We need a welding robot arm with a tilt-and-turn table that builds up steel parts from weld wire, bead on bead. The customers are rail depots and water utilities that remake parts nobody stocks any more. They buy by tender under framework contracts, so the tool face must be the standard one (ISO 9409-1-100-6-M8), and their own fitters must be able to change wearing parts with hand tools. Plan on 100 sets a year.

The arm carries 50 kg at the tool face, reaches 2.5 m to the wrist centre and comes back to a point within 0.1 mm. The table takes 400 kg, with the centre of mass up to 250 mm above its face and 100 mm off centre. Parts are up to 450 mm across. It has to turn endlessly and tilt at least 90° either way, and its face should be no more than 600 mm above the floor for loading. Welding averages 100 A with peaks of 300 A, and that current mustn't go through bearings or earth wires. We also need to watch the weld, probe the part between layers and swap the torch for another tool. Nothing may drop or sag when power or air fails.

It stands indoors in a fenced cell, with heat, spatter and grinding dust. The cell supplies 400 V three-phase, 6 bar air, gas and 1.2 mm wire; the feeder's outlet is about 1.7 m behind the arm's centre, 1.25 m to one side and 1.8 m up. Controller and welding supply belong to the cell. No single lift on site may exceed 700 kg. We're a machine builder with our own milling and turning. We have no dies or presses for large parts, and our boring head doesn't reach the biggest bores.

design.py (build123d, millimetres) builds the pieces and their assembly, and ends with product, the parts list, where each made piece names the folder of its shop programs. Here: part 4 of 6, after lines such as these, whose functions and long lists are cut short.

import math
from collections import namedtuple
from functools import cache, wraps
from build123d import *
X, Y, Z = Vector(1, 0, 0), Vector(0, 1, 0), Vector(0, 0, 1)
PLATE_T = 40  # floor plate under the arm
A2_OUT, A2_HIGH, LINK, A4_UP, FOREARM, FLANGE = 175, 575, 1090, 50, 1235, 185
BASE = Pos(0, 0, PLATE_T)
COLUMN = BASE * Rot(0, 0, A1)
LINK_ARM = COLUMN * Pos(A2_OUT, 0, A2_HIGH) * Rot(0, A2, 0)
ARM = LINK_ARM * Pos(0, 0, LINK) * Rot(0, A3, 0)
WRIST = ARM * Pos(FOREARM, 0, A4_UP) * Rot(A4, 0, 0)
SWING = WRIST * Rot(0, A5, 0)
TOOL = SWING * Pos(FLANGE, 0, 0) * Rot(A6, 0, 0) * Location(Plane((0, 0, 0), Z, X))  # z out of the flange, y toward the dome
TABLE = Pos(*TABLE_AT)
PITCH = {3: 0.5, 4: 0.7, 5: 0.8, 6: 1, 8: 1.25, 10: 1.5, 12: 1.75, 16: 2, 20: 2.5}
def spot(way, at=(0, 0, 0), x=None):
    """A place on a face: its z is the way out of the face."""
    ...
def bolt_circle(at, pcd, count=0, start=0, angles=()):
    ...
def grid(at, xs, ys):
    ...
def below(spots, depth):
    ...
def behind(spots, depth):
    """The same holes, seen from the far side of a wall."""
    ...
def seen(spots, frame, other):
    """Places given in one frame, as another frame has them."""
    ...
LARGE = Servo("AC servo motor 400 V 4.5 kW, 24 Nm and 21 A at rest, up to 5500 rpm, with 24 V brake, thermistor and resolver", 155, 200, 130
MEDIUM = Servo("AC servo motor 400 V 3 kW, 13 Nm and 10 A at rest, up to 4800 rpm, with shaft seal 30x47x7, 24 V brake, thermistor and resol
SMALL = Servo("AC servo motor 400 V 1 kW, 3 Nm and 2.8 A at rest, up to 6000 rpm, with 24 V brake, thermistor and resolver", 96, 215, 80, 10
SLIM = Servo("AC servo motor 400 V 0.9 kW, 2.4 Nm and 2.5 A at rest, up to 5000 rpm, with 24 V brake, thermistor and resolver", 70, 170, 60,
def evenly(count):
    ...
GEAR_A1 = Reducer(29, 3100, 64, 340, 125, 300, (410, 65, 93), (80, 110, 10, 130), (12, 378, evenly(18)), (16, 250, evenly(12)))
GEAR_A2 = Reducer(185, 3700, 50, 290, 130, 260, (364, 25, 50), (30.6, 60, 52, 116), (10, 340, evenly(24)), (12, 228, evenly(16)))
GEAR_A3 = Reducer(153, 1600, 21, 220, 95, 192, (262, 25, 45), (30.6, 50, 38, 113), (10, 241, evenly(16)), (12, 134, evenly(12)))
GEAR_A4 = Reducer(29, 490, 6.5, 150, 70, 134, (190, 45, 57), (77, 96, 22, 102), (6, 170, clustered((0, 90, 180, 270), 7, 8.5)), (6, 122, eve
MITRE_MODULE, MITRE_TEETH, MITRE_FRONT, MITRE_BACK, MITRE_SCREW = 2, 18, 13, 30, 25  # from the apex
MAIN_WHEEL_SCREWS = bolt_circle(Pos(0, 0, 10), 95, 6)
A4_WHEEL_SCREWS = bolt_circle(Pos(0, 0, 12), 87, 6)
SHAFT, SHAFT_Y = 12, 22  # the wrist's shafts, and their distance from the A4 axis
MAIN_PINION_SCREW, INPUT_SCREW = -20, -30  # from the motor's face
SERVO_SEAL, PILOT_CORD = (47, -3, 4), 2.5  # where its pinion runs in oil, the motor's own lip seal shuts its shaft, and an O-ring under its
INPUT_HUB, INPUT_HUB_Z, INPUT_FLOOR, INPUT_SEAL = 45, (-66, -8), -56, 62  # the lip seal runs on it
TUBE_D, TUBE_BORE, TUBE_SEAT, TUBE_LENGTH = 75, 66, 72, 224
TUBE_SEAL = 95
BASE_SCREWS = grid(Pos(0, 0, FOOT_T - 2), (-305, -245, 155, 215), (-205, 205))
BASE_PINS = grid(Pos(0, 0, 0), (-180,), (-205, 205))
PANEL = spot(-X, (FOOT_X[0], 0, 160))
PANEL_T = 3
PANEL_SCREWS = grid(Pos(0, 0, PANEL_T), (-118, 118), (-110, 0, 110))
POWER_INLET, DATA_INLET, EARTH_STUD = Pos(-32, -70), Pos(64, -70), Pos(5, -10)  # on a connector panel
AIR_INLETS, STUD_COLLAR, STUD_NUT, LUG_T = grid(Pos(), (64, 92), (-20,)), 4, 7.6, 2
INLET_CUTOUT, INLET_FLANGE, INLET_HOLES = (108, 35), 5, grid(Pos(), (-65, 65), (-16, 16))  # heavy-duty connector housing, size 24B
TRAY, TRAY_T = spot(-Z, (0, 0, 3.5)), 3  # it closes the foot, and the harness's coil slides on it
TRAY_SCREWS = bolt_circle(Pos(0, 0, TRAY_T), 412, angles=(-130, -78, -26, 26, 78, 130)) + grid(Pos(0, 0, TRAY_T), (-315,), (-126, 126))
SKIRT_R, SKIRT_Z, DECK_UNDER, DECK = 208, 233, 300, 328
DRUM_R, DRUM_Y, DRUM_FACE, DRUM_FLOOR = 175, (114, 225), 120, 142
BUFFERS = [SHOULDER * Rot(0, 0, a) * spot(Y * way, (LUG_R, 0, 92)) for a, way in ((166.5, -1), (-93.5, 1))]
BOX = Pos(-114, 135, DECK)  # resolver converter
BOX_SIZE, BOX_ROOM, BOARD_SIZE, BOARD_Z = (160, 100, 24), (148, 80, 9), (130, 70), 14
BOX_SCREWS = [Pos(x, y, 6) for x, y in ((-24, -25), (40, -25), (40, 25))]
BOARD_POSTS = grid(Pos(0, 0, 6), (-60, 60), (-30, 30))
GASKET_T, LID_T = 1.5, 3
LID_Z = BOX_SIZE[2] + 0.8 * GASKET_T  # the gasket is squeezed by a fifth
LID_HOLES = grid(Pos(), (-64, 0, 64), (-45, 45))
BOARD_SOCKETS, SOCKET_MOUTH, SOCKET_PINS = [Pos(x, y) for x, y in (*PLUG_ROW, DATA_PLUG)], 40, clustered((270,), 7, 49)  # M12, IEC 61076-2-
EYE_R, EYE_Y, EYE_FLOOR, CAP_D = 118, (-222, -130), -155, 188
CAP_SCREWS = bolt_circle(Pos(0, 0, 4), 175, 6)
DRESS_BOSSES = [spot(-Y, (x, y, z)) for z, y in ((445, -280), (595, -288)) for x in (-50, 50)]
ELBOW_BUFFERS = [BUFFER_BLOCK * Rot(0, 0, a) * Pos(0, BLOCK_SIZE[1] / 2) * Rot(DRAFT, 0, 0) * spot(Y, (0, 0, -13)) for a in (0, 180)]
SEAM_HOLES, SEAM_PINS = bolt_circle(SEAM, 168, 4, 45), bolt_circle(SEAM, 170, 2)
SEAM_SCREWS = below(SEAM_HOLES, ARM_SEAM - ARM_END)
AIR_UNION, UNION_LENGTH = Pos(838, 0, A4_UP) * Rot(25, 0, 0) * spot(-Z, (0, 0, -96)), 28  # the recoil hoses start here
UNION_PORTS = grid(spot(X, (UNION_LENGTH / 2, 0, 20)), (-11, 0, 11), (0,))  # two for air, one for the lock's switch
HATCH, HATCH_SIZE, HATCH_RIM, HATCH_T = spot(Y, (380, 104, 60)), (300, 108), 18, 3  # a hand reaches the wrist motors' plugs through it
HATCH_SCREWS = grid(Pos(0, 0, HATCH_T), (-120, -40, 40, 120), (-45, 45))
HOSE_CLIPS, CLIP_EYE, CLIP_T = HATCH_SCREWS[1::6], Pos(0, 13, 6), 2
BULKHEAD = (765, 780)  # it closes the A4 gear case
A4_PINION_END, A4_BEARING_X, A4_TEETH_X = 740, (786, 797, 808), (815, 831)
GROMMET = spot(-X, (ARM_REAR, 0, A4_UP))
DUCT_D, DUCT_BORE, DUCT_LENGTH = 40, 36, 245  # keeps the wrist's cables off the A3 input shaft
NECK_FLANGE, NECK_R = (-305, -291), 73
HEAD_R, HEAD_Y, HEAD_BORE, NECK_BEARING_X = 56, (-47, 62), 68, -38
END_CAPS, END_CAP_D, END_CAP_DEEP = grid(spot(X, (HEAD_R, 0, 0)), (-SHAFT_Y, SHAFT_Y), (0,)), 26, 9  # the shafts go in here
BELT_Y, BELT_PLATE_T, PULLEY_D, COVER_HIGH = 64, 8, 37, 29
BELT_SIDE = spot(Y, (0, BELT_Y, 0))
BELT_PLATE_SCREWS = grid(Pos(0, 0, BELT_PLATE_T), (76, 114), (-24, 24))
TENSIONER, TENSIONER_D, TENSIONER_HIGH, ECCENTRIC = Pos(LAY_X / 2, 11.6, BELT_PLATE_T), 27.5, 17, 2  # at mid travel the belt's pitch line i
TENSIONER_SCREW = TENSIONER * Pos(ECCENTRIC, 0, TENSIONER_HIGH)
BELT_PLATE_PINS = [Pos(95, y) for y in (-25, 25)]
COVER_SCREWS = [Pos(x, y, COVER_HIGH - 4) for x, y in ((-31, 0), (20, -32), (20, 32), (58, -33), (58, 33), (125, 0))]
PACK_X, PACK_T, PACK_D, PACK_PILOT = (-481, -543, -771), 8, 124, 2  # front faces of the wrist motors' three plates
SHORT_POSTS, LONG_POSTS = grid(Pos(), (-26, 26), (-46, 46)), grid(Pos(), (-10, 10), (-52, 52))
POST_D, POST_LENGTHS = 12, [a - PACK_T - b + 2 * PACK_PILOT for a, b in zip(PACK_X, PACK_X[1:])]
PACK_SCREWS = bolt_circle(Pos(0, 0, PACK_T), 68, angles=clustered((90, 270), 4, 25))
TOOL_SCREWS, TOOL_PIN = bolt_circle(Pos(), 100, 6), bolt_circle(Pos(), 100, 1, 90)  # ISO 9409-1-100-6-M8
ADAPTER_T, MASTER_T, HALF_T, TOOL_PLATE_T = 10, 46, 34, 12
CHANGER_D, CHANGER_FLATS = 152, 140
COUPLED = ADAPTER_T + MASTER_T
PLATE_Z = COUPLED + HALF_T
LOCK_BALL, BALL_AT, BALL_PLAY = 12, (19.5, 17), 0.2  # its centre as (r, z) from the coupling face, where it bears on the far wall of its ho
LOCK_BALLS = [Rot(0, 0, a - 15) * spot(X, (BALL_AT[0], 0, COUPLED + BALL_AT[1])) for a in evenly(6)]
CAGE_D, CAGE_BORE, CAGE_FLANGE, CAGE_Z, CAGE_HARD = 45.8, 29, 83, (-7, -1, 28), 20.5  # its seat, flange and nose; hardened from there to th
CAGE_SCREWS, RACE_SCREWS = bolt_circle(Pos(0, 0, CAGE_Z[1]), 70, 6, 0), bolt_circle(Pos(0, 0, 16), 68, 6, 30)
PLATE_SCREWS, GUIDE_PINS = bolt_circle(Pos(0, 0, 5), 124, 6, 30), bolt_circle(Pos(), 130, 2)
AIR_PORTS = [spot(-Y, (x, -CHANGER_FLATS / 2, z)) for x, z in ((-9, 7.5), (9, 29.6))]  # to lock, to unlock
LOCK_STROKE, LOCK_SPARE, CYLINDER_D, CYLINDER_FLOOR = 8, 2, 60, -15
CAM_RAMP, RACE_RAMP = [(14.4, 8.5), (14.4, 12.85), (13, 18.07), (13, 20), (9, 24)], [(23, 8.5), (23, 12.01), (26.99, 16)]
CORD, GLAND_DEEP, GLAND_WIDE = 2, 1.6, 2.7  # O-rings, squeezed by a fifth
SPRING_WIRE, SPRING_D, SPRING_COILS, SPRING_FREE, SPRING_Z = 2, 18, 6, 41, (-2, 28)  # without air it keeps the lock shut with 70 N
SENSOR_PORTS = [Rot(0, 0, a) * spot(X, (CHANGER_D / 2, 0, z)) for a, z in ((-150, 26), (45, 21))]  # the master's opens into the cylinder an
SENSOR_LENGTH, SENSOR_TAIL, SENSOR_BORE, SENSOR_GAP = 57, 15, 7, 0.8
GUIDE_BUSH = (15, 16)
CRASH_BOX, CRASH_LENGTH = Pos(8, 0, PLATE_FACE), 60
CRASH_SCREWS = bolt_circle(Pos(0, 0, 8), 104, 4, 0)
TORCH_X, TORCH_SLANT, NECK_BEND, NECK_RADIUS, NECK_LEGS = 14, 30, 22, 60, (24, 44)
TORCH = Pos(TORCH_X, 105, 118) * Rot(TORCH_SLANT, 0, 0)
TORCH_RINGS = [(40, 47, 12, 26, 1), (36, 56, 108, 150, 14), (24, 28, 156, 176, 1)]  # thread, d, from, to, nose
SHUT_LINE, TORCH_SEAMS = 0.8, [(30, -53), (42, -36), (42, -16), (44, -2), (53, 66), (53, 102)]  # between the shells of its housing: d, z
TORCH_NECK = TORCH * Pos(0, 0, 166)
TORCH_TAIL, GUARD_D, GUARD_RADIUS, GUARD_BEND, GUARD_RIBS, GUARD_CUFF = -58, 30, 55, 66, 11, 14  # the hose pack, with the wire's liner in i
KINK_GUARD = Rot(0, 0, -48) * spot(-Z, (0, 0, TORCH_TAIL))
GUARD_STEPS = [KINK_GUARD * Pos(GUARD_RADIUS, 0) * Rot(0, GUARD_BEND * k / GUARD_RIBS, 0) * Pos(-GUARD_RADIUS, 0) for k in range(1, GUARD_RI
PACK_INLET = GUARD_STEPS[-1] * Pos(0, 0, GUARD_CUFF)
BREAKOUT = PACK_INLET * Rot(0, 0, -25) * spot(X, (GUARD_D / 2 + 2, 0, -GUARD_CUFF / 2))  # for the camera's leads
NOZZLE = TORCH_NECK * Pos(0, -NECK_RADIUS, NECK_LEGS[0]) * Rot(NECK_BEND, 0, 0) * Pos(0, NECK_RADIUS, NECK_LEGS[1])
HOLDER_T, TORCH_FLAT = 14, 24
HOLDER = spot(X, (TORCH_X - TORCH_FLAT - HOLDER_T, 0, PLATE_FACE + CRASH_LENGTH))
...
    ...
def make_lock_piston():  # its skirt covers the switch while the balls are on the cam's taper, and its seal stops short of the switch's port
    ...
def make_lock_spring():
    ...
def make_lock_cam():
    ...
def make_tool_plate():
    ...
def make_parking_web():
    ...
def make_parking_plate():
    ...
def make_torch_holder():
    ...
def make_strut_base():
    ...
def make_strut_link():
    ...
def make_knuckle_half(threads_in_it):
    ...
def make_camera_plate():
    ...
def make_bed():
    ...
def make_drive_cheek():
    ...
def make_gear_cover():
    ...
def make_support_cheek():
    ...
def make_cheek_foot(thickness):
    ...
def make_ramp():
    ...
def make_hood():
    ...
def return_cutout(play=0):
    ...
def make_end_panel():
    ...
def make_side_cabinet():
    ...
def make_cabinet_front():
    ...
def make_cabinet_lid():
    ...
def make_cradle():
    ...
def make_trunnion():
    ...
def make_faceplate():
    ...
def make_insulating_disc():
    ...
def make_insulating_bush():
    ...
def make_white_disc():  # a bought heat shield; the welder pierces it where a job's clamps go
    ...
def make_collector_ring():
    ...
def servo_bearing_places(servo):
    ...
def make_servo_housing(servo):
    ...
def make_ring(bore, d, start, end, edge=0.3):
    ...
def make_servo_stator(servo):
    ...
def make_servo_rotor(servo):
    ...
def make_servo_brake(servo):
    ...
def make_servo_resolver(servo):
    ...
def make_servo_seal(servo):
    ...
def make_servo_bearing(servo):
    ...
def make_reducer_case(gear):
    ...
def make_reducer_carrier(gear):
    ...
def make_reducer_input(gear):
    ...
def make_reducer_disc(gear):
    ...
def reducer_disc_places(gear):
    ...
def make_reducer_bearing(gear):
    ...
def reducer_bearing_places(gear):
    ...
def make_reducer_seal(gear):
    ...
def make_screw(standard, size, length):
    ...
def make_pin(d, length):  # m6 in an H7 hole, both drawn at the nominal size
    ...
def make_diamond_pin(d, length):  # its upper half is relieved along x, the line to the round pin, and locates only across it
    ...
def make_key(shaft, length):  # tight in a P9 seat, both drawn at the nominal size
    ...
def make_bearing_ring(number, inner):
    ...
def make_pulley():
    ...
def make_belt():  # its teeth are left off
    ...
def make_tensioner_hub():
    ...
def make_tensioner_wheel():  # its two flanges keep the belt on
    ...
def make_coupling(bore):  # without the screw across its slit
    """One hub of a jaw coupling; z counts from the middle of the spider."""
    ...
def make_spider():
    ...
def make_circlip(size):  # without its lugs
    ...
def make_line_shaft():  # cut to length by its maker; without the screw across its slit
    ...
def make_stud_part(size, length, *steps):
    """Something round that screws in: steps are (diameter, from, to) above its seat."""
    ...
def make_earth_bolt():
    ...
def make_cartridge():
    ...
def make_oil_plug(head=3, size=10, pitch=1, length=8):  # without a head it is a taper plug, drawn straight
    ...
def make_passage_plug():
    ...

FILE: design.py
@piece
def make_board_socket():  # its shoulder seals under the lid, and its shell takes the cable's screen
    with BuildPart() as part:
        add(spun(stepped([(14, BOARD_Z + 1.6, LID_Z), (12, LID_Z, SOCKET_MOUTH)], [(0, BOARD_Z + 1.6, SOCKET_MOUTH - 9), (10, SOCKET_MOUTH - 9, SOCKET_MOUTH)], 0.2)))
        add([at * barrel(Z, (0, 0, SOCKET_MOUTH), 0.8, -9, -1) for at in [Pos(), *bolt_circle(Pos(), 5.5, angles=SOCKET_PINS)]])
        threaded(Pos(0, 0, SOCKET_MOUTH), 12, SOCKET_MOUTH - LID_Z, 1)
    return part.part


@piece
def make_board_post():
    with BuildPart() as part:
        with BuildSketch():
            RegularPolygon(2.75, 6, major_radius=False)
        extrude(amount=BOARD_Z - 6)
        add(barrel(-Z, (0, 0, 0), 3, 0, 5))
        threaded(Pos(), 3, 5)
        tapped([Pos(0, 0, BOARD_Z - 6)], 3, 5)
    return part.part


@piece
def make_clamp(stem, bore, lean):  # drawn shut, without its hinge, latch and lock nut
    eye = clamp_eye(stem, bore, lean)
    with BuildPart() as part:
        add(spun(stepped([(8, -9, 0), (14, 0, stem - bore / 2 - (9 if lean else 1))])))
        threaded(Pos(), 8, 9)
        if lean:
            add(eye * barrel(Y, (0, 0, -bore / 2 - 9), 16, -8, 8))
        add(eye * spot(X) * make_ring(bore, bore + 9, -9, 9, 1.5))
    return part.part


@piece
def make_guide_half(with_stem):  # of two trumpets back to back
    flare = math.radians(GUIDE_FLARE)
    (r0, z0), (r1, z1) = [(GUIDE_BORE / 2 + GUIDE_BEND - r * math.cos(flare), r * math.sin(flare)) for r in (GUIDE_BEND, GUIDE_BEND - GUIDE_WALL)]
    with BuildPart() as part:
        add(spot(X, x=Y + Z) * spun([(r0, -z0), (r1, -z1), (r1, z1, GUIDE_BEND - GUIDE_WALL), (r0, z0), (r0, -z0, -GUIDE_BEND)]))
        add([prism(at, oblong(18, 17, 3), 2 * GUIDE_EAR + 2) for at in below(GUIDE_SCREWS, 2 * GUIDE_EAR + 2)])
        split(bisect_by=Plane.XY, keep=Keep.BOTTOM if with_stem else Keep.TOP)
        if with_stem:
            foot = Pos(0, 0, -GUIDE_STEM)
            add(foot * spun(stepped([(8, -9, 0), (18, 0, GUIDE_STEM - GUIDE_BORE / 2 - 3)])))
            threaded(foot, 8, 9)
            tapped(below(GUIDE_SCREWS, GUIDE_EAR), 5, GUIDE_EAR + 2, through=True)
        else:
            screw_holes(GUIDE_SCREWS, 5, GUIDE_EAR)
    return part.part


@piece
def make_hose_clip():
    with BuildPart() as part:
        extrude(oblong(12, 19, 2, 0, 3.5), CLIP_T, dir=Z)
        add(barrel(X, CLIP_EYE.position, 11.6, -6, 6))
        add(barrel(X, CLIP_EYE.position, 8.2, -6, 6), mode=Mode.SUBTRACT)
        screw_holes([Pos(0, 0, CLIP_T)], 5, CLIP_T)
    return part.part


@piece
def make_riser_clamp(bore, reach=RISER_REACH, size=8, high=RISER_HIGH, crank=6):  # drawn shut, without its hinge, latch and lock nut
    with BuildPart() as part:
        add(spun(stepped([(size, -9, 0), (size + 6, 0, high + crank / 2 + 1)])))
        threaded(Pos(), size, 9)
        add(block((bore / 2 + 2 - reach, 0), (-5, 5), (high - crank / 2, high + crank / 2)))
        add(Pos(-reach, 0, high) * make_ring(bore, bore + 9, -9, 9, 1.5))
    return part.part


def make_pack_clamp():
    return make_riser_clamp(26, PACK_REACH, 10, PACK_HIGH, 14)


@piece
def make_grommet():
    with BuildPart() as part:
        add(spun(stepped([(DUCT_BORE + 0.6, -12, 0), (DUCT_D + 4, 0, 4)], [(DUCT_BORE - 6, -12, 4)], 1)))
    return part.part


@piece
def make_power_inlet():
    with BuildPart() as part:
        extrude(oblong(140, 43, 4), INLET_FLANGE, dir=Z)
        extrude(oblong(118, 41, 4), 26, dir=Z)
        extrude(oblong(*[size - 1 for size in INLET_CUTOUT], 3), 14, dir=-Z)
        screw_holes(below(INLET_HOLES, -INLET_FLANGE), 4, INLET_FLANGE)
        drilled(grid(Pos(0, 0, 26), range(-44, 45, 8), range(-9, 10, 6)), 2.5, 10, flat=True)
    return part.part


@piece
def make_bulkhead(size, pitch, d, high):
    """A socket or stud whose thread passes a panel and takes a nut."""
    with BuildPart() as part:
        add(spun(stepped([(size, -16, 0), (d, 0, 4), (d - 6, 4, high)])))
        threaded(Pos(), size, 16, pitch)
    return part.part


@piece
def make_welding_socket():  # for a 50-70 plug with a pin of 13, IEC 60974-12; without its bayonet groove
    with BuildPart() as part:
        add(make_ring(0, 20, -16, 4))
        with BuildSketch(Plane.XY.offset(4)):
            RegularPolygon(11, 6, major_radius=False)
        extrude(amount=22)
        drilled([Pos(0, 0, 26)], 13, 28, flat=True)
        threaded(Pos(), 20, 16, 1.5)
    return part.part


@piece
def make_socket_body():  # it holds the brass contact by its hexagon, 5 mm clear of the panel
    with BuildPart() as part:
        add(spun(stepped([(RETURN_D, 0, 4), (32, 4, 30)])))
        extrude(return_cutout(0.3), SHEET + 3, dir=-Z)
        with BuildSketch(Plane.XY.offset(4)):
            RegularPolygon(11, 6, major_radius=False)
        extrude(amount=26, mode=Mode.SUBTRACT)
        drilled([Pos(0, 0, 4)], 20.1, SHEET + 8)
    return part.part


@piece
def make_socket_insulator():  # behind the panel, over the end of the socket's body
    with BuildPart() as part:
        add(make_ring(20.2, RETURN_D, -RETURN_BACK, 0))
        pocket(Pos(), return_cutout(), 3.5)
    return part.part


@piece
def make_air_inlet():
    with BuildPart() as part:
        add(spun(stepped([(12, -16, 0), (17, 0, 4), (11, 4, 14)], [(2.5, -16, 14)])))
        threaded(Pos(), 12, 16, 1)
    return part.part


@piece
def make_earth_stud():
    with BuildPart() as part:
        add(spun(stepped([(8, -24, 0), (16, 0, STUD_COLLAR), (8, STUD_COLLAR, 20)])))
        threaded(Pos(), 8, 24)
        threaded(Pos(0, 0, 20), 8, 20 - STUD_COLLAR)
    return part.part


@piece
def make_nut(size, pitch, flats, high):
    with BuildPart() as part:
        with BuildSketch():
            RegularPolygon(flats / 2, 6, major_radius=False)
        extrude(amount=high)
        tapped([Pos(0, 0, high)], size, high, pitch, through=True)
    return part.part


@piece
def make_lock_nut():  # ISO 10511 M4
    with BuildPart() as part:
        add([make_nut(4, 0.7, 7, 3.2), make_ring(4, 6.6, 3, 5, 0.4)])
    return part.part


@piece
def make_o_ring(bore, cord=CORD):
    with BuildPart() as part:
        Torus((bore + cord) / 2, cord / 2)
    return part.part


def make_lip_seal(shaft, seat, start, end):
    return make_ring(shaft - 1.2, seat + 0.3, start, end)  # free sizes


@piece
def make_air_union():
    with BuildPart() as part:
        add(spun(stepped([(8, -9, 0), (14, 0, 15)])))
        threaded(Pos(), 8, 9)
        extrude(spot(X, (-UNION_LENGTH / 2, 0, 20)) * oblong(34, 12, 5), UNION_LENGTH, dir=X)
        drilled(UNION_PORTS[:2], 2.5, UNION_LENGTH)
    return part.part


@piece
def make_ball():
    with BuildPart() as part:
        Sphere(LOCK_BALL / 2)
    return part.part


@piece
def make_guide_pin():  # its taper finds the tool before the cage enters
    with BuildPart() as part:
        add(spun([(0, -15), (4.5, -15), (5.015, -14.5), (5.015, 0), (5, 0), (5, 16), (2.5, 30), (0, 30)]))
    return part.part


@piece
def make_changer_sensor():  # the O-ring on its nose is drawn as fitted
    nose, ring = SENSOR_BORE - 0.2, 6 - SENSOR_LENGTH
    with BuildPart() as part:
        add(spun(stepped([(nose, -SENSOR_LENGTH, ring), (SENSOR_BORE, ring, ring + 1), (nose, ring + 1, -24), (8, -24, 0), (10, 0, SENSOR_TAIL)])))
        threaded(Pos(), 8, 24, 1)
    return part.part


@piece
def make_crash_box():
    with BuildPart() as part:
        add(spun(stepped([(118, 0, 8), (90, 8, 28), (74, 28, 33), (82, 33, 39), (68, 39, 44), (76, 44, 50), (64, 50, CRASH_LENGTH)], edge=1.5)))
        screw_holes(CRASH_SCREWS, 6, 8)
        tapped(seen(below(HOLDER_SCREWS, 14), Pos(), CRASH_BOX), 6, 13)
    return part.part


@piece
def make_torch_drive():
    with BuildPart() as part:
        add(spun(stepped([(GUARD_D, TORCH_TAIL, -48), (42, -48, -8), (44, -8, 12), (40, 12, 26), (46, 26, 34), (53, 34, 108), (36, 108, 156), (24, 156, 178)], [(6, TORCH_TAIL, 178)], 1.5)))
        add([block((-40, -TORCH_FLAT), (-30, 30), (30, 110)), block((-14, 14), (23, 30), (38, 62))], mode=Mode.SUBTRACT)
        add([prism(Pos(0, 0, z), disc(d + 2, d - 2 * SHUT_LINE), SHUT_LINE) for d, z in TORCH_SEAMS], mode=Mode.SUBTRACT)
        add(barrel(Y, (0, 0, 50), 14, 22, 26))  # wire inching button
        drilled(grid(spot(Y, (0, 23, 50)), (-10.5, 10.5), (-8.5, 8.5)), 3, SHUT_LINE, flat=True)  # the screws of its panel
        tapped(seen(below(TORCH_SCREWS, HOLDER_T - 7), Pos(), TORCH), 6, 11)
        drilled([Pos(0, 0, 178)], 16.1, 15, flat=True)
        tapped([Pos(0, 0, 163)], 12, 14, 1)  # its collar clamps the neck at any angle
        tapped([KINK_GUARD], 16, 12, 1.5)
        for size, _, start, end, _ in TORCH_RINGS:
            threaded(Pos(0, 0, end), size, end - start, 1.5)
    return part.part


@piece
def make_kink_guard():
    with BuildPart() as part:
        with BuildSketch(Plane(KINK_GUARD)):
            Circle(GUARD_D / 2 - 1)
            Circle(3, mode=Mode.SUBTRACT)
        revolve(axis=Axis((GUARD_RADIUS, 0, 0), Y).located(KINK_GUARD), revolution_arc=GUARD_BEND)
        add([at * make_ring(GUARD_D - 6, GUARD_D + 2, -3, 0) for at in GUARD_STEPS[:-1]])
        add([PACK_INLET * make_ring(6, GUARD_D, -GUARD_CUFF, 0, 0), BREAKOUT * make_ring(0, 11, -6, 0), KINK_GUARD * make_ring(6, 16, -10, 0, 0)])
        threaded(KINK_GUARD, 16, 10, 1.5)
    return part.part


def neck_tube(d, bore, before=0, after=0):
    """One of the torch neck's tubes; it starts and ends so far past the outer one."""
    tip = TORCH_NECK.inverse() * NOZZLE
    with BuildPart() as part:
        with BuildLine():
            start = Line((0, 0, -before), (0, 0, NECK_LEGS[0]))
            bend = TangentArc(start @ 1, (tip * Pos(0, 0, -NECK_LEGS[1])).position, tangent=Z)
            Line(bend @ 1, (tip * Pos(0, 0, after)).position)
        with BuildSketch(Plane.XY.offset(-before)):
            Circle(d / 2)
            Circle(bore / 2, mode=Mode.SUBTRACT)
        sweep()
    return part.part


@piece
def make_torch_neck():  # the outer tube; it carries no voltage
    return neck_tube(16, 14)


@piece
def make_neck_insulation():
    with BuildPart() as part:
        add([neck_tube(13.96, 12.04, 1), make_ring(12.04, 16, -3, 0, 0)])
    return part.part


@piece
def make_current_tube():  # the gas flows in it, round the liner
    with BuildPart() as part:
        add(neck_tube(12, 8, 15, 12))
        threaded(spot(-Z, (0, 0, -15)), 12, 12, 1)
        threaded(TORCH_NECK.inverse() * NOZZLE * Pos(0, 0, 12), 12, 12, 1)
    return part.part


@piece
def make_neck_liner():  # leads the 1.2 wire from the drive into the tip's cone
    return neck_tube(4, 1.8, 60, 29)


@piece
def make_nozzle_insulator():  # keeps the welding voltage off the gas nozzle and the outer tube
    with BuildPart() as part:
        add(spun(stepped([(23, -12, -10), (20, -10, 4)], [(16.1, -12, 0), (12, 0, 4)], 0.3)))
        threaded(Pos(0, 0, 4), 20, 14, 1)
        note("tapped", spots=[Pos(0, 0, 4)], d=12, pitch=1, depth=4)
    return part.part


@piece
def make_gas_diffuser():
    with BuildPart() as part:
        add(spun(stepped([(15, 4, 15), (12, 15, 36)], [(12, 4, 12.5), (8, 12.5, 36)], 0.3)))
        drilled([Rot(0, 0, a) * spot(X, (6, 0, 21)) for a in evenly(6)], 2.5, 2.5, flat=True)
        sink(block((5.5, 7), (-6, 6), (28, 36)), bolt_circle(Pos(), 0, 2))
        note("tapped", spots=[spot(-Z, (0, 0, 4))], d=12, pitch=1, depth=8.5)
        note("tapped", spots=[Pos(0, 0, 36)], d=8, pitch=PITCH[8], depth=10)
    return part.part


@piece
def make_contact_tip():  # M8 x 30
    with BuildPart() as part:
        add(spun([(2, 28), (3.5, 28), (4, 28.5), (4, 36), (5, 36), (5, 50), (3, 58), (0.7, 58), (0.7, 31), (1.5, 29), (2, 29)]))
        sink(block((4, 6), (-5, 5), (38, 46)), bolt_circle(Pos(), 0, 2))
        threaded(Pos(0, 0, 36), 8, 8)
    return part.part


@piece
def make_gas_nozzle():
    with BuildPart() as part:
        add(spun([(10, -10), (11, -10), (11.5, -9.5), (11.5, 40), (9.8, 62), (8, 62), (9.5, 40), (9.5, 6), (10, 6)]))
        note("tapped", spots=[spot(-Z, (0, 0, -10))], d=20, pitch=1, depth=16)
    return part.part


@piece
def make_grip_ring(bore, d, start, end, nose):
    with BuildPart() as part:
        add(spun([(bore / 2, start), (d / 2 - 1, start), (d / 2, start + 1), (d / 2, end - nose), (bore / 2 + 1, end), (bore / 2, end)]))
        if d > 40:
            sink(block((d / 2 - 1.5, d), (-1.2, 1.2), ((2 * start + end) / 3, end)), bolt_circle(Pos(), 0, 24))
        note("tapped", spots=[Pos(0, 0, end)], d=bore, pitch=1.5, depth=end - start)
    return part.part


@piece
def make_camera():
    length, width, high = CAMERA_SIZE
    with BuildPart() as part:
        extrude(spot(X, (-CAMERA_BACK, 0, high / 2)) * oblong(width, high, 2), length - 4, dir=X)
        seam = block((-CAMERA_BACK, length - CAMERA_BACK), (-SHUT_LINE, SHUT_LINE), (-SHUT_LINE / 2, SHUT_LINE / 2))
        sink(seam, [Pos(0, side * width / 2, z) for side in (-1, 1) for z in (CAMERA_LID, high - CAMERA_LID)])
        add([at * Pos(0, 0, -8) * Solid.make_cylinder(6, 8) for at in CAMERA_SOCKETS])
        tapped(behind(CAMERA_SCREWS, 0), 4, 8)
    return part.part


@piece
def make_camera_window():
    length, width, high = CAMERA_SIZE
    front = spot(X, (length - CAMERA_BACK, 0, high / 2))
    with BuildPart() as part:
        extrude(front * oblong(width - 2, high - 2, 2), 4, dir=-X)
        pocket(front, oblong(24, 28, 3), 2)
        drilled(grid(front, (-16, 16), (-16, 16)), 4, 1, flat=True)
    return part.part


@piece
def make_brush_holder():  # without its spring and the brush's pigtail
    top = FACEPLATE.position.Z - 16 - BRUSH.position.Z
    with BuildPart() as part:
        extrude(oblong(80, 46, 16), 6, dir=-Z)
        add(spun(stepped([(17, -BRUSH_CAP - 12, -BRUSH_CAP - 4), (10, -BRUSH_CAP - 4, -BRUSH_CAP), (BRUSH_D, -BRUSH_CAP, -3), (BRUSH_D + 10, -3, top)])))
        drilled([Pos(0, 0, top)], BRUSH_D, 40, flat=True)
        screw_holes(BRUSH_SCREWS, 6, 6)
    return part.part


def make_brush():
    top = FACEPLATE.position.Z - 6 - BRUSH.position.Z
    return make_ring(0, BRUSH_D, top - 50, top)


# ================================================================ fasteners: standard, size, length, places
# Reducer screws are class 12.9; all gears run in oil. Every screw but the knuckles' and the tensioner's takes medium thread locker; flanges and covers take liquid sealant.
def on(frame, spots):
    return [frame * at for at in spots]


def cap(size, length, spots):
    return "ISO4762", size, length, spots


ELBOW_CAP = LINK_ARM * spot(-Y, (0, EYE_Y[0] + 5, LINK))
CENTRE_GEARS = [INPUT[a] * Pos(0, 0, GEARS[a].sleeve[3]) for a in ("A1", "tilt")]
A4_WHEEL_AT = INPUT["A4"] * Pos(0, 0, GEAR_A4.sleeve[3])
DIRECT, GEARED = ("A2", "A3", "turn"), ("A1", "tilt")
MASTER, HALF, TOOL_PLATE = [TOOL * Pos(0, 0, z) for z in (ADAPTER_T, COUPLED, PLATE_Z)]
SENSOR_NUTS = [MASTER * SENSOR_PORTS[0], HALF * SENSOR_PORTS[1]]
SENSORS = [at * Pos(0, 0, (target - CHANGER_D) / 2 + SENSOR_GAP + SENSOR_LENGTH) for at, target in zip(SENSOR_NUTS, (CYLINDER_D, CAGE_D))]
STRUT_BASES = [TOOL * STRUT_FOOT, TOOL * CAMERA * Rot(180, 0, 0)]
CAMERA_PLATE, CAMERA_BODY = STRUT_BASES[1] * Pos(0, 0, -CAMERA_PLATE_T), TOOL * CAMERA * Pos(0, 0, CAMERA_PLATE_T)
KNUCKLE_CAPS = [TOOL * at * Pos(0, 0, KNUCKLE_GAP / 2) for at in KNUCKLES]
PANELS = [(BASE * PANEL, PANEL_T), (TABLE * END_PANEL * END_SOCKETS, SHEET)]
FOOT_WASHERS = on(TABLE * SHIM, below(FOOT_HOLES, CHEEK_SEAT - SUPPORT_FOOT))
SMALL_BEARINGS = [WRIST * spot(-X, (NECK_BEARING_X, -SHAFT_Y, 0)), WRIST * spot(-X, (NECK_BEARING_X, SHAFT_Y, 0)), PACK[0] * Pos(SHAFT_Y, 0, 2),
                  *[at for k in (0, 1) for at in (MITRES[3 + k] * Pos(0, 0, MITRE_BACK), PULLEYS[k] * Pos(0, 0, -6))], PACK[0] * Pos(-SHAFT_Y, 0, 2)]
SHAFT_SEALS = below(SMALL_BEARINGS[:2], -7)
POST_SCREWS = [*on(PACK[0], behind(SHORT_POSTS, PACK_PILOT)), *on(PACK[1], below(SHORT_POSTS, -PACK_T) + behind(LONG_POSTS, -PACK_PILOT)),
               *on(PACK[2], below(LONG_POSTS, PACK_PILOT - PACK_T) + behind(STAY_SEAT, PACK_T))]
FASTENERS = {
    "Base screw": cap(20, 60, on(BASE, BASE_SCREWS)),
    "Panel screw": cap(6, 12, on(BASE * PANEL, PANEL_SCREWS)),
    "Tray screw": ("ISO10642", 4, 10, on(BASE * TRAY, TRAY_SCREWS)),
    "Socket screw": cap(4, 14, [s for at, t in PANELS for s in on(at * POWER_INLET, below(INLET_HOLES, -t - INLET_FLANGE))]),
    "A1 hub screw": cap(16, 50, below(hub_holes("A1"), -28)),
    "A1 ring screw": cap(12, 50, case_holes("A1")),
    "Centre gear screw": cap(6, 20, [s for at in CENTRE_GEARS for s in on(at, MAIN_WHEEL_SCREWS)]),
    "Main motor screw": cap(8, 25, motor_screws("A1", "A3", "tilt", "turn")),
    "A2 motor screw": cap(10, 30, motor_screws("A2")),
    "A4 motor screw": cap(6, 20, motor_screws("A4")),
    "Wrist motor screw": cap(5, 16, motor_screws("A5", "A6")),
    "A2 hub screw": cap(12, 40, below(hub_holes("A2"), DRUM_FACE - DRUM_FLOOR)),
    "A2 ring screw": cap(10, 45, [at for k, at in enumerate(below(case_holes("A2", rear=True), -20)) if k in A2_OPEN] + [at for k, at in enumerate(case_holes("A2")) if k not in A2_OPEN]),
    "A3 hub screw": cap(12, 45, below(hub_holes("A3"), EYE_FLOOR - EYE_Y[1])),
    "A3 ring screw": cap(10, 45, case_holes("A3")),
    "Cap screw": ("ISO10642", 5, 12, on(ELBOW_CAP, CAP_SCREWS)),
    "Hatch screw": cap(5, 10, on(ARM * HATCH, [at for at in HATCH_SCREWS if at not in HOSE_CLIPS])),
    "Clip screw": cap(5, 12, on(ARM * HATCH, below(HOSE_CLIPS, -CLIP_T))),
    "Seam screw": cap(10, 170, on(ARM, SEAM_SCREWS)),
    "A4 ring screw": cap(6, 25, case_holes("A4")),
    "A4 hub screw": cap(6, 22, below(hub_holes("A4"), NECK_FLANGE[0] - NECK_FLANGE[1])),
    "A4 wheel screw": cap(4, 20, on(A4_WHEEL_AT, A4_WHEEL_SCREWS)),
    "Pack screw": cap(4, 16, on(PACK[0], PACK_SCREWS)),
    "Post screw": cap(6, 20, POST_SCREWS),
    "A5 hub screw": cap(5, 65, hub_holes("A5", rear=True)),
    "A5 ring screw": cap(5, 35, case_holes("A5", rear=True)),
    "Dome screw": ("ISO10642", 4, 12, on(DOME, DOME_SCREWS)),
    "Blanking screw": cap(4, 6, on(DOME, DOME_PAD_SCREWS)),
    "A6 ring screw": cap(5, 35, case_holes("A6")),
    "A6 hub screw": cap(6, 16, below(hub_holes("A6"), -7)),
    "Belt plate screw": ("ISO10642", 5, 16, on(SWING * BELT_SIDE, BELT_PLATE_SCREWS)),
    "Tensioner screw": cap(5, 25, [SWING * BELT_SIDE * TENSIONER_SCREW]),
    "Belt cover screw": cap(4, 30, on(SWING * BELT_SIDE * Pos(0, 0, BELT_PLATE_T), COVER_SCREWS)),
    "Main set screw": ("ISO4026", 5, 5, [ROTOR[a] * set_screw_spot(MAIN_PINION_SCREW if a in GEARED else INPUT_SCREW, 20) for a in GEARED + DIRECT]),
    "Wrist set screw": ("ISO4026", 4, 4, [at * set_screw_spot(z, 11.5) for places, z in ((MITRES, MITRE_SCREW), (PULLEYS, 20)) for at in places]),
    "Box screw": cap(5, 16, on(COLUMN * BOX, BOX_SCREWS)),
    "Board screw": cap(3, 6, on(COLUMN * BOX, below(BOARD_POSTS, 6 - BOARD_Z - 1.6))),
    "Lid screw": cap(4, 12, on(COLUMN * BOX, below(LID_HOLES, -LID_Z - LID_T))),
    "Tool screw": cap(8, 55, on(MASTER, below(TOOL_SCREWS, 12 - MASTER_T))),
    "Cage screw": ("ISO10642", 5, 16, on(HALF, CAGE_SCREWS)),
    "Race screw": cap(5, 16, on(HALF, RACE_SCREWS)),
    "Cam screw": cap(6, 25, [HALF * Pos(0, 0, CAM_RAMP[-1][1])]),
    "Plate screw": cap(6, 16, on(TOOL_PLATE, PLATE_SCREWS)),
    "Crash box screw": cap(6, 16, on(TOOL * CRASH_BOX, CRASH_SCREWS)),
    "Holder screw": cap(6, 25, on(TOOL, HOLDER_SCREWS)),
    "Torch screw": cap(6, 16, on(TOOL, TORCH_SCREWS)),
    "Web screw": cap(5, 25, on(TOOL * PARK_WEB, PARK_WEB_SCREWS)),
    "Parking screw": cap(5, 16, on(TOOL * PARK_TOP, PARK_TOP_SCREWS)),
    "Strut screw": cap(5, 14, [s for at in STRUT_BASES for s in on(at, STRUT_SCREWS)]),
    "Guide screw": cap(5, 16, [s for at in GUIDE_EYES for s in on(at, GUIDE_SCREWS)]),
    "Knuckle screw": cap(4, 25, [s for at in KNUCKLE_CAPS for s in on(at, below(KNUCKLE_SCREWS, 5 - KNUCKLE_T))]),
    "Camera screw": cap(4, 14, on(CAMERA_PLATE, below(CAMERA_SCREWS, -CAMERA_PLATE_T))),
    "Tilt ring screw": cap(10, 55, case_holes("tilt")),
    "Tilt hub screw": cap(12, 130, hub_holes("tilt", rear=True)),
    "Gear cover screw": cap(6, 25, on(TABLE * GEAR_COVER, GEAR_COVER_SCREWS)),
    "Turn ring screw": cap(10, 35, case_holes("turn")),
    "Faceplate screw": cap(12, 35, below(BUSH_SEATS, -4.5)),
    "Foot screw": cap(16, 50, below(FOOT_WASHERS, -3)),
    "Cheek screw": cap(16, 40, on(TABLE, below(CHEEK_HOLES, -CHEEK_GRIP))),
    "Ramp screw": cap(6, 16, on(TABLE, RAMP_SCREWS)),
    "Guard screw": cap(6, 12, on(TABLE, GUARD_SCREWS)),
    "Collector screw": cap(6, 16, on(TABLE * FACEPLATE, RING_SCREWS)),
    "Brush screw": cap(6, 16, on(TABLE * BRUSH, BRUSH_SCREWS)),
    "Stay screw": ("ISO4026", 6, 20, below(on(TABLE, STAY_FOOT) + STAYS[1:], -10)),
    "Hood screw": cap(6, 12, on(TABLE, END_SCREWS + HOOD_SCREWS + behind([PANEL_STAY], SHEET))),
}


def torch_rings():
    return [make_grip_ring(*sizes) for sizes in TORCH_RINGS]


def screws(name):
    *sizes, spots = FASTENERS[name]
    return [at * make_screw(*sizes) for at in spots]


def in_servos(servo, make, spots=(Pos(),)):
    return [(ROTOR if make is make_servo_rotor else MOTOR)[a] * at * make(servo) for a in SERVOS if SERVOS[a] is servo for at in spots]


def in_reducers(gear, make, places, spots=(Pos(),)):
    return [places[a] * at * make(gear) for a in GEARS if GEARS[a] is gear for at in spots]


def clamps(frame, where, *picks):
    return [frame * at * make_clamp(*sizes) for at, *sizes in (CLAMPS[where][k] for k in picks)]


if __name__ == "__main__":
    assembly = Compound(children=[
        BASE * Pos(0, 0, -PLATE_T) * make_floor_plate(),  # Floor plate-1
        BASE * make_base(),  # Base-1
        *[at * make_pin(16, 40) for at in below([BASE * BASE_PINS[0], TABLE * CHEEK_PINS[0]], 20)],  # Base pin
        *[at * Rot(0, 0, 90) * make_diamond_pin(16, 40) for at in (BASE * BASE_PINS[1], TABLE * behind(CHEEK_PINS, 0)[1])],  # Base diamond pin
        BASE * PANEL * make_connector_panel(),  # Connector panel-1
        *[at * Pos(0, 0, t) * POWER_INLET * make_power_inlet() for at, t in PANELS],  # Motor socket
        *[s * make_lock_nut() for at, _ in PANELS for s in on(at * POWER_INLET, behind(INLET_HOLES, 0))],  # Flange nut
        *[at * Pos(0, 0, t) * DATA_INLET * make_bulkhead(20, 1.5, 29, 24) for at, t in PANELS],  # Data socket
        *[at * Pos(0, 0, t) * EARTH_STUD * make_earth_stud() for at, t in PANELS],  # Earth stud

        TABLE * END_PANEL * Pos(0, 0, SHEET) * RETURN_INLET * make_welding_socket(),  # Welding socket-1
        TABLE * END_PANEL * Pos(0, 0, SHEET) * RETURN_INLET * make_socket_body(),  # Socket body-1
        TABLE * END_PANEL * RETURN_INLET * make_socket_insulator(),  # Socket insulator-1
        *[at * Pos(0, 0, -5) * make_nut(20, 1.5, 26, 5) for at in [p * DATA_INLET for p, _ in PANELS] + [TABLE * END_PANEL * RETURN_INLET * Pos(0, 0, -RETURN_BACK)]],  # Socket nut
        *[at * EARTH_STUD * make_ring(8.4, 15, -0.8, 0, 0) for at, _ in PANELS],  # Earth washer
        *[at * EARTH_STUD * Pos(0, 0, z) * make_nut(8, 1.25, 13, 6.8) for at, t in PANELS for z in (-STUD_NUT, -STUD_NUT - LUG_T - 6.8, t + STUD_COLLAR + LUG_T)],  # Earth nut
        *[BASE * PANEL * at * make_air_inlet() for at in below(AIR_INLETS, -PANEL_T)],  # Air inlet
        *[at * make_nut(12, 1, 15, 3) for at in on(BASE * PANEL, behind(AIR_INLETS, 0)) + on(COLUMN * BOX, below(BOARD_SOCKETS, -LID_Z - LID_T))],  # Thin nut
        BASE * TRAY * make_base_tray(),  # Base tray-1
        *[CARRIER[a] * make_guide_tube() for a in GEARED],  # Guide tube
        *[at * make_lip_seal(TUBE_D, TUBE_SEAL, -10, 0) for at in (COLUMN * spot(-Z, (0, 0, DECK_UNDER)), TABLE * GEAR_COVER * Pos(0, 0, GEAR_COVER_T), ARM * spot(-X, (BULKHEAD[0], 0, A4_UP)))],  # Tube seal
        COLUMN * make_column(),  # Column-1
        *[at * make_centre_gear() for at in CENTRE_GEARS],  # Centre gear
        *[ROTOR[a] * make_main_pinion() for a in GEARED],  # Main pinion
        *[ROTOR[a] * make_input_shaft() for a in DIRECT],  # Input shaft
        *[MOTOR[a] * Pos(0, 0, -4) * make_o_ring(MEDIUM.pilot - 2 * PILOT_CORD, PILOT_CORD) for a in GEARED],  # Pilot seal
        *[MOTOR[a] * make_lip_seal(INPUT_HUB, INPUT_SEAL, -17, -10) for a in DIRECT],  # Input seal
        *[COLUMN * at * make_stud_part(8, 12, (40, 0, 9), (34, 9, 18)) for at in BUFFERS],  # Buffer
        COLUMN * BOX * make_converter_box(),  # Converter box-1
        *[COLUMN * BOX * at * make_board_post() for at in BOARD_POSTS],  # Board post
        COLUMN * BOX * Pos(0, 0, BOARD_Z) * make_converter_board(),  # Converter board-1
        *[COLUMN * BOX * at * make_board_socket() for at in BOARD_SOCKETS],  # Board socket
        COLUMN * BOX * Pos(0, 0, BOX_SIZE[2]) * make_converter_gasket(),  # Converter gasket-1
        COLUMN * BOX * Pos(0, 0, LID_Z) * make_converter_lid(),  # Converter lid-1
        LINK_ARM * make_link_arm(),  # Link arm-1
        ELBOW_CAP * make_elbow_cap(),  # Elbow cap-1
        *[LINK_ARM * at * make_dress_boss() for at in DRESS_BOSSES],  # Dress boss
        ARM * make_arm_housing(),  # Arm housing-1
        ARM * GROMMET * make_cable_duct(),  # Cable duct-1
        *[ARM * at * make_grommet() for at in [GROMMET] + behind([GROMMET], DUCT_LENGTH)],  # Grommet
        *[ARM * at * make_stud_part(6, 12, (25, 0, 12)) for at in ELBOW_BUFFERS],  # Elbow buffer
        ARM * HATCH * make_hatch_cover(),  # Hatch cover-1
        *[ARM * HATCH * at * make_hose_clip() for at in HOSE_CLIPS],  # Hose clip
        ARM * make_extension(),  # Extension-1
        ARM * AIR_UNION * make_air_union(),  # Air union-1
        ARM * SEAM_PINS[0] * Pos(0, 0, -10) * make_pin(8, 20),  # Seam pin-1
        ARM * SEAM_PINS[1] * make_diamond_pin(8, 20),  # Seam diamond pin-1
        A4_LINE * make_line_shaft(),  # Line shaft-1
        A4_LINE * make_a4_pinion(),  # A4 pinion-1
        *[A4_LINE * Pos(0, 0, x) * make_bearing_ring("6202", True) for x in A4_BEARING_X[:2]],  # Pinion bearing inner ring
        *[A4_LINE * Pos(0, 0, x) * make_bearing_ring("6202", False) for x in A4_BEARING_X[:2]],  # Pinion bearing outer ring
        A4_LINE * spot(-Z, (0, 0, A4_BEARING_X[0])) * make_circlip(15),  # Pinion circlip-1
        A4_LINE * spot(-Z, (0, 0, A4_BEARING_X[0])) * make_circlip(35),  # Extension circlip-1
        A4_LINE * Pos(0, 0, BULKHEAD[0]) * make_lip_seal(15, 35, 1, 8),  # Pinion seal-1
        A4_WHEEL_AT * make_a4_wheel(),  # A4 wheel-1
        PACK[0] * Pos(0, 0, -PACK_PILOT) * make_pack_flange(),  # Pack flange-1
        *[at * make_motor_plate() for at in PACK[1:]],  # Motor plate
        *[PACK[0] * at * make_post(POST_LENGTHS[0]) for at in below(SHORT_POSTS, PACK_PILOT - PACK_T)],  # Short post
        *[PACK[1] * at * make_post(POST_LENGTHS[1]) for at in below(LONG_POSTS, PACK_PILOT - PACK_T)],  # Long post
        *[at * make_post(STAY_LENGTH) for at in STAYS],  # Cable stay
        *[at * make_riser_clamp(16, STAY_REACH, 6) for at in below(STAYS, -STAY_LENGTH)],  # Stay clamp
        *[at * make_coupling(SHAFT) for at in behind(COUPLINGS[:2], 0)],  # Coupling
        *[at * make_spider() for at in COUPLINGS],  # Spider
        *[at * make_coupling(SLIM.shaft) for at in COUPLINGS],  # Motor hub
        MITRES[0] * make_wrist_shaft("A5"),  # A5 shaft-1
        MITRES[2] * make_wrist_shaft("A6"),  # A6 shaft-1
        MITRES[3] * make_wrist_shaft("cross"),  # Cross shaft-1
        MITRES[4] * make_wrist_shaft("lay"),  # Lay shaft-1
        *[at * make_mitre_gear() for at in MITRES],  # Mitre gear
        *[MITRES[k] * make_mitre_spacer() for k in (0, 2)],  # Mitre spacer
        *[at * make_circlip(24) for at in on(WRIST, NECK_CIRCLIPS) + [SWING * LAY_CIRCLIP]],  # Neck circlip
        *[at * make_lip_seal(SHAFT, 20, 0, 5) for at in SHAFT_SEALS],  # Shaft seal
        *[at * Pos(0, 0, MITRE_BACK + 7.5) * make_lip_seal(SHAFT, 24, 0, 5) for at in MITRES[3:5]],  # Cross seal
        *[WRIST * at * make_ring(0, END_CAP_D + 0.3, 0, 6.5) for at in below(END_CAPS, END_CAP_DEEP)],  # End cap
        *[at * make_key(SHAFT, 14) for at in below([MITRES[k] for k in (0, 2, 3, 4)], 3 - MITRE_SCREW) + below(PULLEYS, -15)],  # Wrist key
        *[at * make_bearing_ring("6901", True) for at in SMALL_BEARINGS],  # Shaft bearing inner ring
        *[at * make_bearing_ring("6901", False) for at in SMALL_BEARINGS],  # Shaft bearing outer ring
        WRIST * make_neck(),  # Neck-1
        SWING * make_swing_housing(),  # Swing housing-1
        DOME * make_dome(),  # Dome-1
        SWING * BELT_SIDE * make_belt_plate(),  # Belt plate-1
        *[SWING * BELT_SIDE * at * make_pin(5, 16) for at in below(BELT_PLATE_PINS, 8)],  # Belt plate pin
        WRIST * BELT_SIDE * Pos(0, 0, 1) * make_bearing_ring("6808", True),  # Swing bearing inner ring-1
        SWING * BELT_SIDE * Pos(0, 0, 1) * make_bearing_ring("6808", False),  # Swing bearing outer ring-1
        *[at * make_pulley() for at in PULLEYS],  # Pulley
        SWING * BELT_SIDE * Pos(0, 0, BELT_PLATE_T) * make_belt(),  # Belt-1
        SWING * BELT_SIDE * TENSIONER * make_tensioner_hub(),  # Tensioner hub-1
        SWING * BELT_SIDE * TENSIONER * make_tensioner_wheel(),  # Tensioner wheel-1
        SWING * BELT_SIDE * Pos(0, 0, BELT_PLATE_T) * make_belt_cover(),  # Belt cover-1
        TOOL * make_output_flange(),  # Output flange-1
        *[frame * at * make_oil_plug() for frame, spots in zip((COLUMN, DOME), OIL_PLUGS.values()) for at in spots],  # Oil plug
        *[frame * at * make_oil_plug(0) for frame, spots in zip((ARM, WRIST, SWING, DOME), PORTS.values()) for at in below(spots, PORT_SUNK)],  # Taper plug
        *[frame * at * Pos(0, 0, -PORT_SUNK) * make_passage_plug() for frame, passages in zip((BASE, TABLE * DRIVE_CHEEK), OIL_PASSAGES.values()) for at, _ in passages],  # Passage plug
        *[frame * at * make_cartridge() for frame, spots in zip((COLUMN, LINK_ARM, ARM, DOME, SWING), CARTRIDGES.values()) for at in spots],  # Zeroing cartridge
        *[EARTH_FRAMES[name] * at * make_earth_bolt() for name, at in EARTH_BOLTS.items()],  # Earth bolt
        *clamps(BASE, "base", 0),  # Base clamp
        COLUMN * RISER_CLAMP * make_riser_clamp(32),  # Riser clamp-1
        TABLE * CRADLE_CLAMP * make_riser_clamp(16),  # Cradle clamp-1
        TABLE * RETURN_CLAMP * make_riser_clamp(20),  # Return clamp-1
        *[at * make_guide_half(True) for at in GUIDE_EYES],  # Pack guide
        *[at * make_guide_half(False) for at in GUIDE_EYES],  # Pack guide cap
        LINK_ARM * PACK_CLAMP * make_pack_clamp(),  # Pack clamp-1
        *clamps(COLUMN, "column", 0),  # Column clamp
        *clamps(LINK_ARM, "link", 0),  # Shoulder clamp
        *clamps(LINK_ARM, "link", 1),  # Elbow clamp
        *clamps(ARM, "arm", 0),  # Side clamp
        *clamps(ARM, "arm", 1),  # Arm clamp
        *clamps(ARM, "arm", 2, 3),  # Rear clamp
        TOOL * make_adapter(),  # Adapter-1
        *[TOOL * at * make_pin(8, 24) for at in below(TOOL_PIN, 8)],  # Tool pin
        MASTER * make_changer_master(),  # Changer master-1
        *[HALF * at * make_guide_pin() for at in GUIDE_PINS],  # Guide pin
        *[HALF * at * make_ring(10.05, GUIDE_BUSH[0] + 0.02, 0, GUIDE_BUSH[1], 0.6) for at in GUIDE_PINS],  # Guide bush
        *[at * make_changer_sensor() for at in SENSORS],  # Changer sensor
        *[at * make_nut(8, 1, 13, 4) for at in SENSOR_NUTS],  # Sensor nut
        TOOL * Pos(0, 0, SPRING_Z[0]) * make_lock_spring(),  # Lock spring-1
        *[MASTER * at * make_stud_part(5, 4, (10, 0, 14)) for at in AIR_PORTS],  # Air fitting
        HALF * make_lock_piston(),  # Lock piston-1
        HALF * make_ring(55, 60.8, -29.3, -25.7, 0.8),  # Piston seal-1
        HALF * Pos(0, 0, CAGE_Z[0] - GLAND_WIDE / 2) * make_o_ring(15.5),  # Rod seal-1
        MASTER * Pos(0, 0, GLAND_DEEP / 2) * make_o_ring(61),  # Cylinder seal-1
        HALF * make_ball_cage(),  # Ball cage-1
        *[TOOL * at * make_ball() for at in LOCK_BALLS],  # Lock ball
        HALF * make_lock_cam(),  # Lock cam-1
        HALF * make_lock_race(),  # Lock race-1
        HALF * make_changer_half(),  # Changer half-1
        TOOL_PLATE * make_tool_plate(),  # Tool plate-1
        TOOL * PARK_WEB * make_parking_web(),  # Parking web-1
        TOOL * PARK_TOP * make_parking_plate(),  # Parking plate-1
        TOOL * PROBE * make_stud_part(5, 10, (13, 0, 78)),  # Probe-1
        TOOL * PROBE * make_ring(0, 2.5, 78, 148),  # Probe stylus-1
        TOOL * CRASH_BOX * make_crash_box(),  # Crash box-1
        TOOL * HOLDER * make_torch_holder(),  # Torch holder-1
        TOOL * TORCH * make_torch_drive(),  # Torch drive-1
        TOOL * TORCH * make_kink_guard(),  # Kink guard-1
        TOOL * TORCH * make_grip_ring(*TORCH_RINGS[0]),  # Hose nut-1
        TOOL * TORCH * make_grip_ring(*TORCH_RINGS[1]),  # Torch nut-1
        TOOL * TORCH * make_grip_ring(*TORCH_RINGS[2]),  # Torch collar-1
        TOOL * TORCH_NECK * make_torch_neck(),  # Torch neck-1
        TOOL * TORCH_NECK * make_neck_insulation(),  # Neck insulation-1
        TOOL * TORCH_NECK * make_current_tube(),  # Current tube-1
        TOOL * TORCH_NECK * make_neck_liner(),  # Neck liner-1
        TOOL * NOZZLE * make_gas_diffuser(),  # Gas diffuser-1
        TOOL * NOZZLE * make_contact_tip(),  # Contact tip-1
        TOOL * NOZZLE * make_nozzle_insulator(),  # Nozzle insulator-1
        TOOL * NOZZLE * make_gas_nozzle(),  # Gas nozzle-1
        *[at * make_strut_base() for at in STRUT_BASES],  # Strut base
        *[TOOL * at * make_strut_link() for at in LINKS],  # Strut link
        *[at * make_knuckle_half(False) for at in KNUCKLE_CAPS],  # Knuckle cap
        *[at * make_knuckle_half(True) for at in behind(KNUCKLE_CAPS, KNUCKLE_GAP)],  # Knuckle back
        CAMERA_PLATE * make_camera_plate(),  # Camera plate-1
        CAMERA_BODY * make_camera(),  # Camera-1
        CAMERA_BODY * make_camera_window(),  # Camera window-1
        TABLE * Pos(0, 0, BED - BED_T) * make_bed(),  # Bed-1
        TABLE * DRIVE_CHEEK * make_drive_cheek(),  # Drive cheek-1
        TABLE * spot(X, (SUPPORT_X[0], 0, 0)) * make_support_cheek(),  # Support cheek-1
        TABLE * SHIM * Pos(0, 0, SHIM_T) * make_cheek_foot(CHEEK_FOOT[2]),  # Cheek foot-1
        TABLE * SHIM * make_cheek_foot(SHIM_T),  # Cheek shim-1
        *[at * make_ring(17, 30, 0, 3, 0) for at in FOOT_WASHERS],  # Foot washer
        TABLE * GEAR_COVER * GEAR_COVER_PINS[0] * Pos(0, 0, -12) * make_pin(8, 24),  # Cover pin-1
        TABLE * GEAR_COVER * GEAR_COVER_PINS[1] * make_diamond_pin(8, 24),  # Cover diamond pin-1
        TABLE * make_ramp(),  # Ramp-1
        TABLE * GEAR_COVER * make_gear_cover(),  # Gear cover-1
        TABLE * make_hood(),  # Hood-1
        TABLE * END_PANEL * make_end_panel(),  # End panel-1
        TABLE * PANEL_STAY * make_post(PANEL_STAY_LENGTH),  # Panel stay-1
        TABLE * make_side_cabinet(),  # Side cabinet-1
        TABLE * spot(-Y, ((sum(HOOD_X) - 1) / 2, CABINET_Y, sum(CABINET_Z) / 2 - 2)) * make_cabinet_front(),  # Cabinet front-1
        TABLE * Pos(0, 0, CABINET_Z[1]) * make_cabinet_lid(),  # Cabinet lid-1
        TABLE * make_cradle(),  # Cradle-1
        TABLE * spot(X, (CRADLE_X[1], 0, 0)) * make_trunnion(),  # Trunnion-1
        TABLE * TRUNNION_BEARING * make_bearing_ring("2210", True),  # Trunnion bearing inner ring-1
        TABLE * TRUNNION_BEARING * make_bearing_ring("2210", False),  # Trunnion bearing outer ring-1
        TABLE * BRUSH * make_brush_holder(),  # Brush holder-1
        TABLE * BRUSH * make_brush(),  # Brush-1
        TABLE * FACEPLATE * Pos(0, 0, -6) * make_collector_ring(),  # Collector ring-1
        TABLE * FACEPLATE * make_faceplate(),  # Faceplate-1
        TABLE * Pos(0, 0, TABLE_Z - INSULATOR_T) * make_insulating_disc(),  # Insulating disc-1
        *[at * make_insulating_bush() for at in BUSH_SEATS],  # Insulating bush
        *[at * make_ring(13, 24, 0, 2.5, 0) for at in below(BUSH_SEATS, -2)],  # Faceplate washer
        TABLE * Pos(0, 0, TABLE_Z + FACEPLATE_T) * make_white_disc(),  # White disc-1
        *in_servos(MEDIUM, make_servo_housing),  # Main servo housing
        *in_servos(MEDIUM, make_servo_stator),  # Main servo stator
        *in_servos(MEDIUM, make_servo_rotor),  # Main servo rotor
        *in_servos(MEDIUM, make_servo_brake),  # Main servo brake
        *in_servos(MEDIUM, make_servo_resolver),  # Main servo resolver
        *in_servos(MEDIUM, make_servo_bearing, servo_bearing_places(MEDIUM)),  # Main servo bearing
        *in_servos(MEDIUM, make_servo_seal),  # Main servo seal
        *in_servos(LARGE, make_servo_housing),  # A2 servo housing
        *in_servos(LARGE, make_servo_stator),  # A2 servo stator
        *in_servos(LARGE, make_servo_rotor),  # A2 servo rotor
        *in_servos(LARGE, make_servo_brake),  # A2 servo brake
        *in_servos(LARGE, make_servo_resolver),  # A2 servo resolver
        *in_servos(LARGE, make_servo_bearing, servo_bearing_places(LARGE)),  # A2 servo bearing
        *in_servos(SMALL, make_servo_housing),  # A4 servo housing
        *in_servos(SMALL, make_servo_stator),  # A4 servo stator
        *in_servos(SMALL, make_servo_rotor),  # A4 servo rotor
        *in_servos(SMALL, make_servo_brake),  # A4 servo brake
        *in_servos(SMALL, make_servo_resolver),  # A4 servo resolver
        *in_servos(SMALL, make_servo_bearing, servo_bearing_places(SMALL)),  # A4 servo bearing
        *in_servos(SLIM, make_servo_housing),  # Wrist servo housing
        *in_servos(SLIM, make_servo_stator),  # Wrist servo stator
        *in_servos(SLIM, make_servo_rotor),  # Wrist servo rotor
        *in_servos(SLIM, make_servo_brake),  # Wrist servo brake
        *in_servos(SLIM, make_servo_resolver),  # Wrist servo resolver
        *in_servos(SLIM, make_servo_bearing, servo_bearing_places(SLIM)),  # Wrist servo bearing
        *in_reducers(GEAR_A1, make_reducer_case, CASE),  # A1 reducer case
        *in_reducers(GEAR_A1, make_reducer_carrier, CARRIER),  # A1 reducer carrier
        *in_reducers(GEAR_A1, make_reducer_input, INPUT),  # A1 reducer input
        *in_reducers(GEAR_A1, make_reducer_disc, CARRIER, reducer_disc_places(GEAR_A1)),  # A1 reducer disc
        *in_reducers(GEAR_A1, make_reducer_bearing, CASE, reducer_bearing_places(GEAR_A1)),  # A1 reducer bearing
        *in_reducers(GEAR_A1, make_reducer_seal, CASE),  # A1 reducer seal
        *in_reducers(GEAR_A2, make_reducer_case, CASE),  # A2 reducer case
        *in_reducers(GEAR_A2, make_reducer_carrier, CARRIER),  # A2 reducer carrier
        *in_reducers(GEAR_A2, make_reducer_input, INPUT),  # A2 reducer input
        *in_reducers(GEAR_A2, make_reducer_disc, CARRIER, reducer_disc_places(GEAR_A2)),  # A2 reducer disc
        *in_reducers(GEAR_A2, make_reducer_bearing, CASE, reducer_bearing_places(GEAR_A2)),  # A2 reducer bearing
        *in_reducers(GEAR_A2, make_reducer_seal, CASE),  # A2 reducer seal
        *in_reducers(GEAR_A3, make_reducer_case, CASE),  # Medium reducer case
        *in_reducers(GEAR_A3, make_reducer_carrier, CARRIER),  # Medium reducer carrier
        *in_reducers(GEAR_A3, make_reducer_input, INPUT),  # Medium reducer input
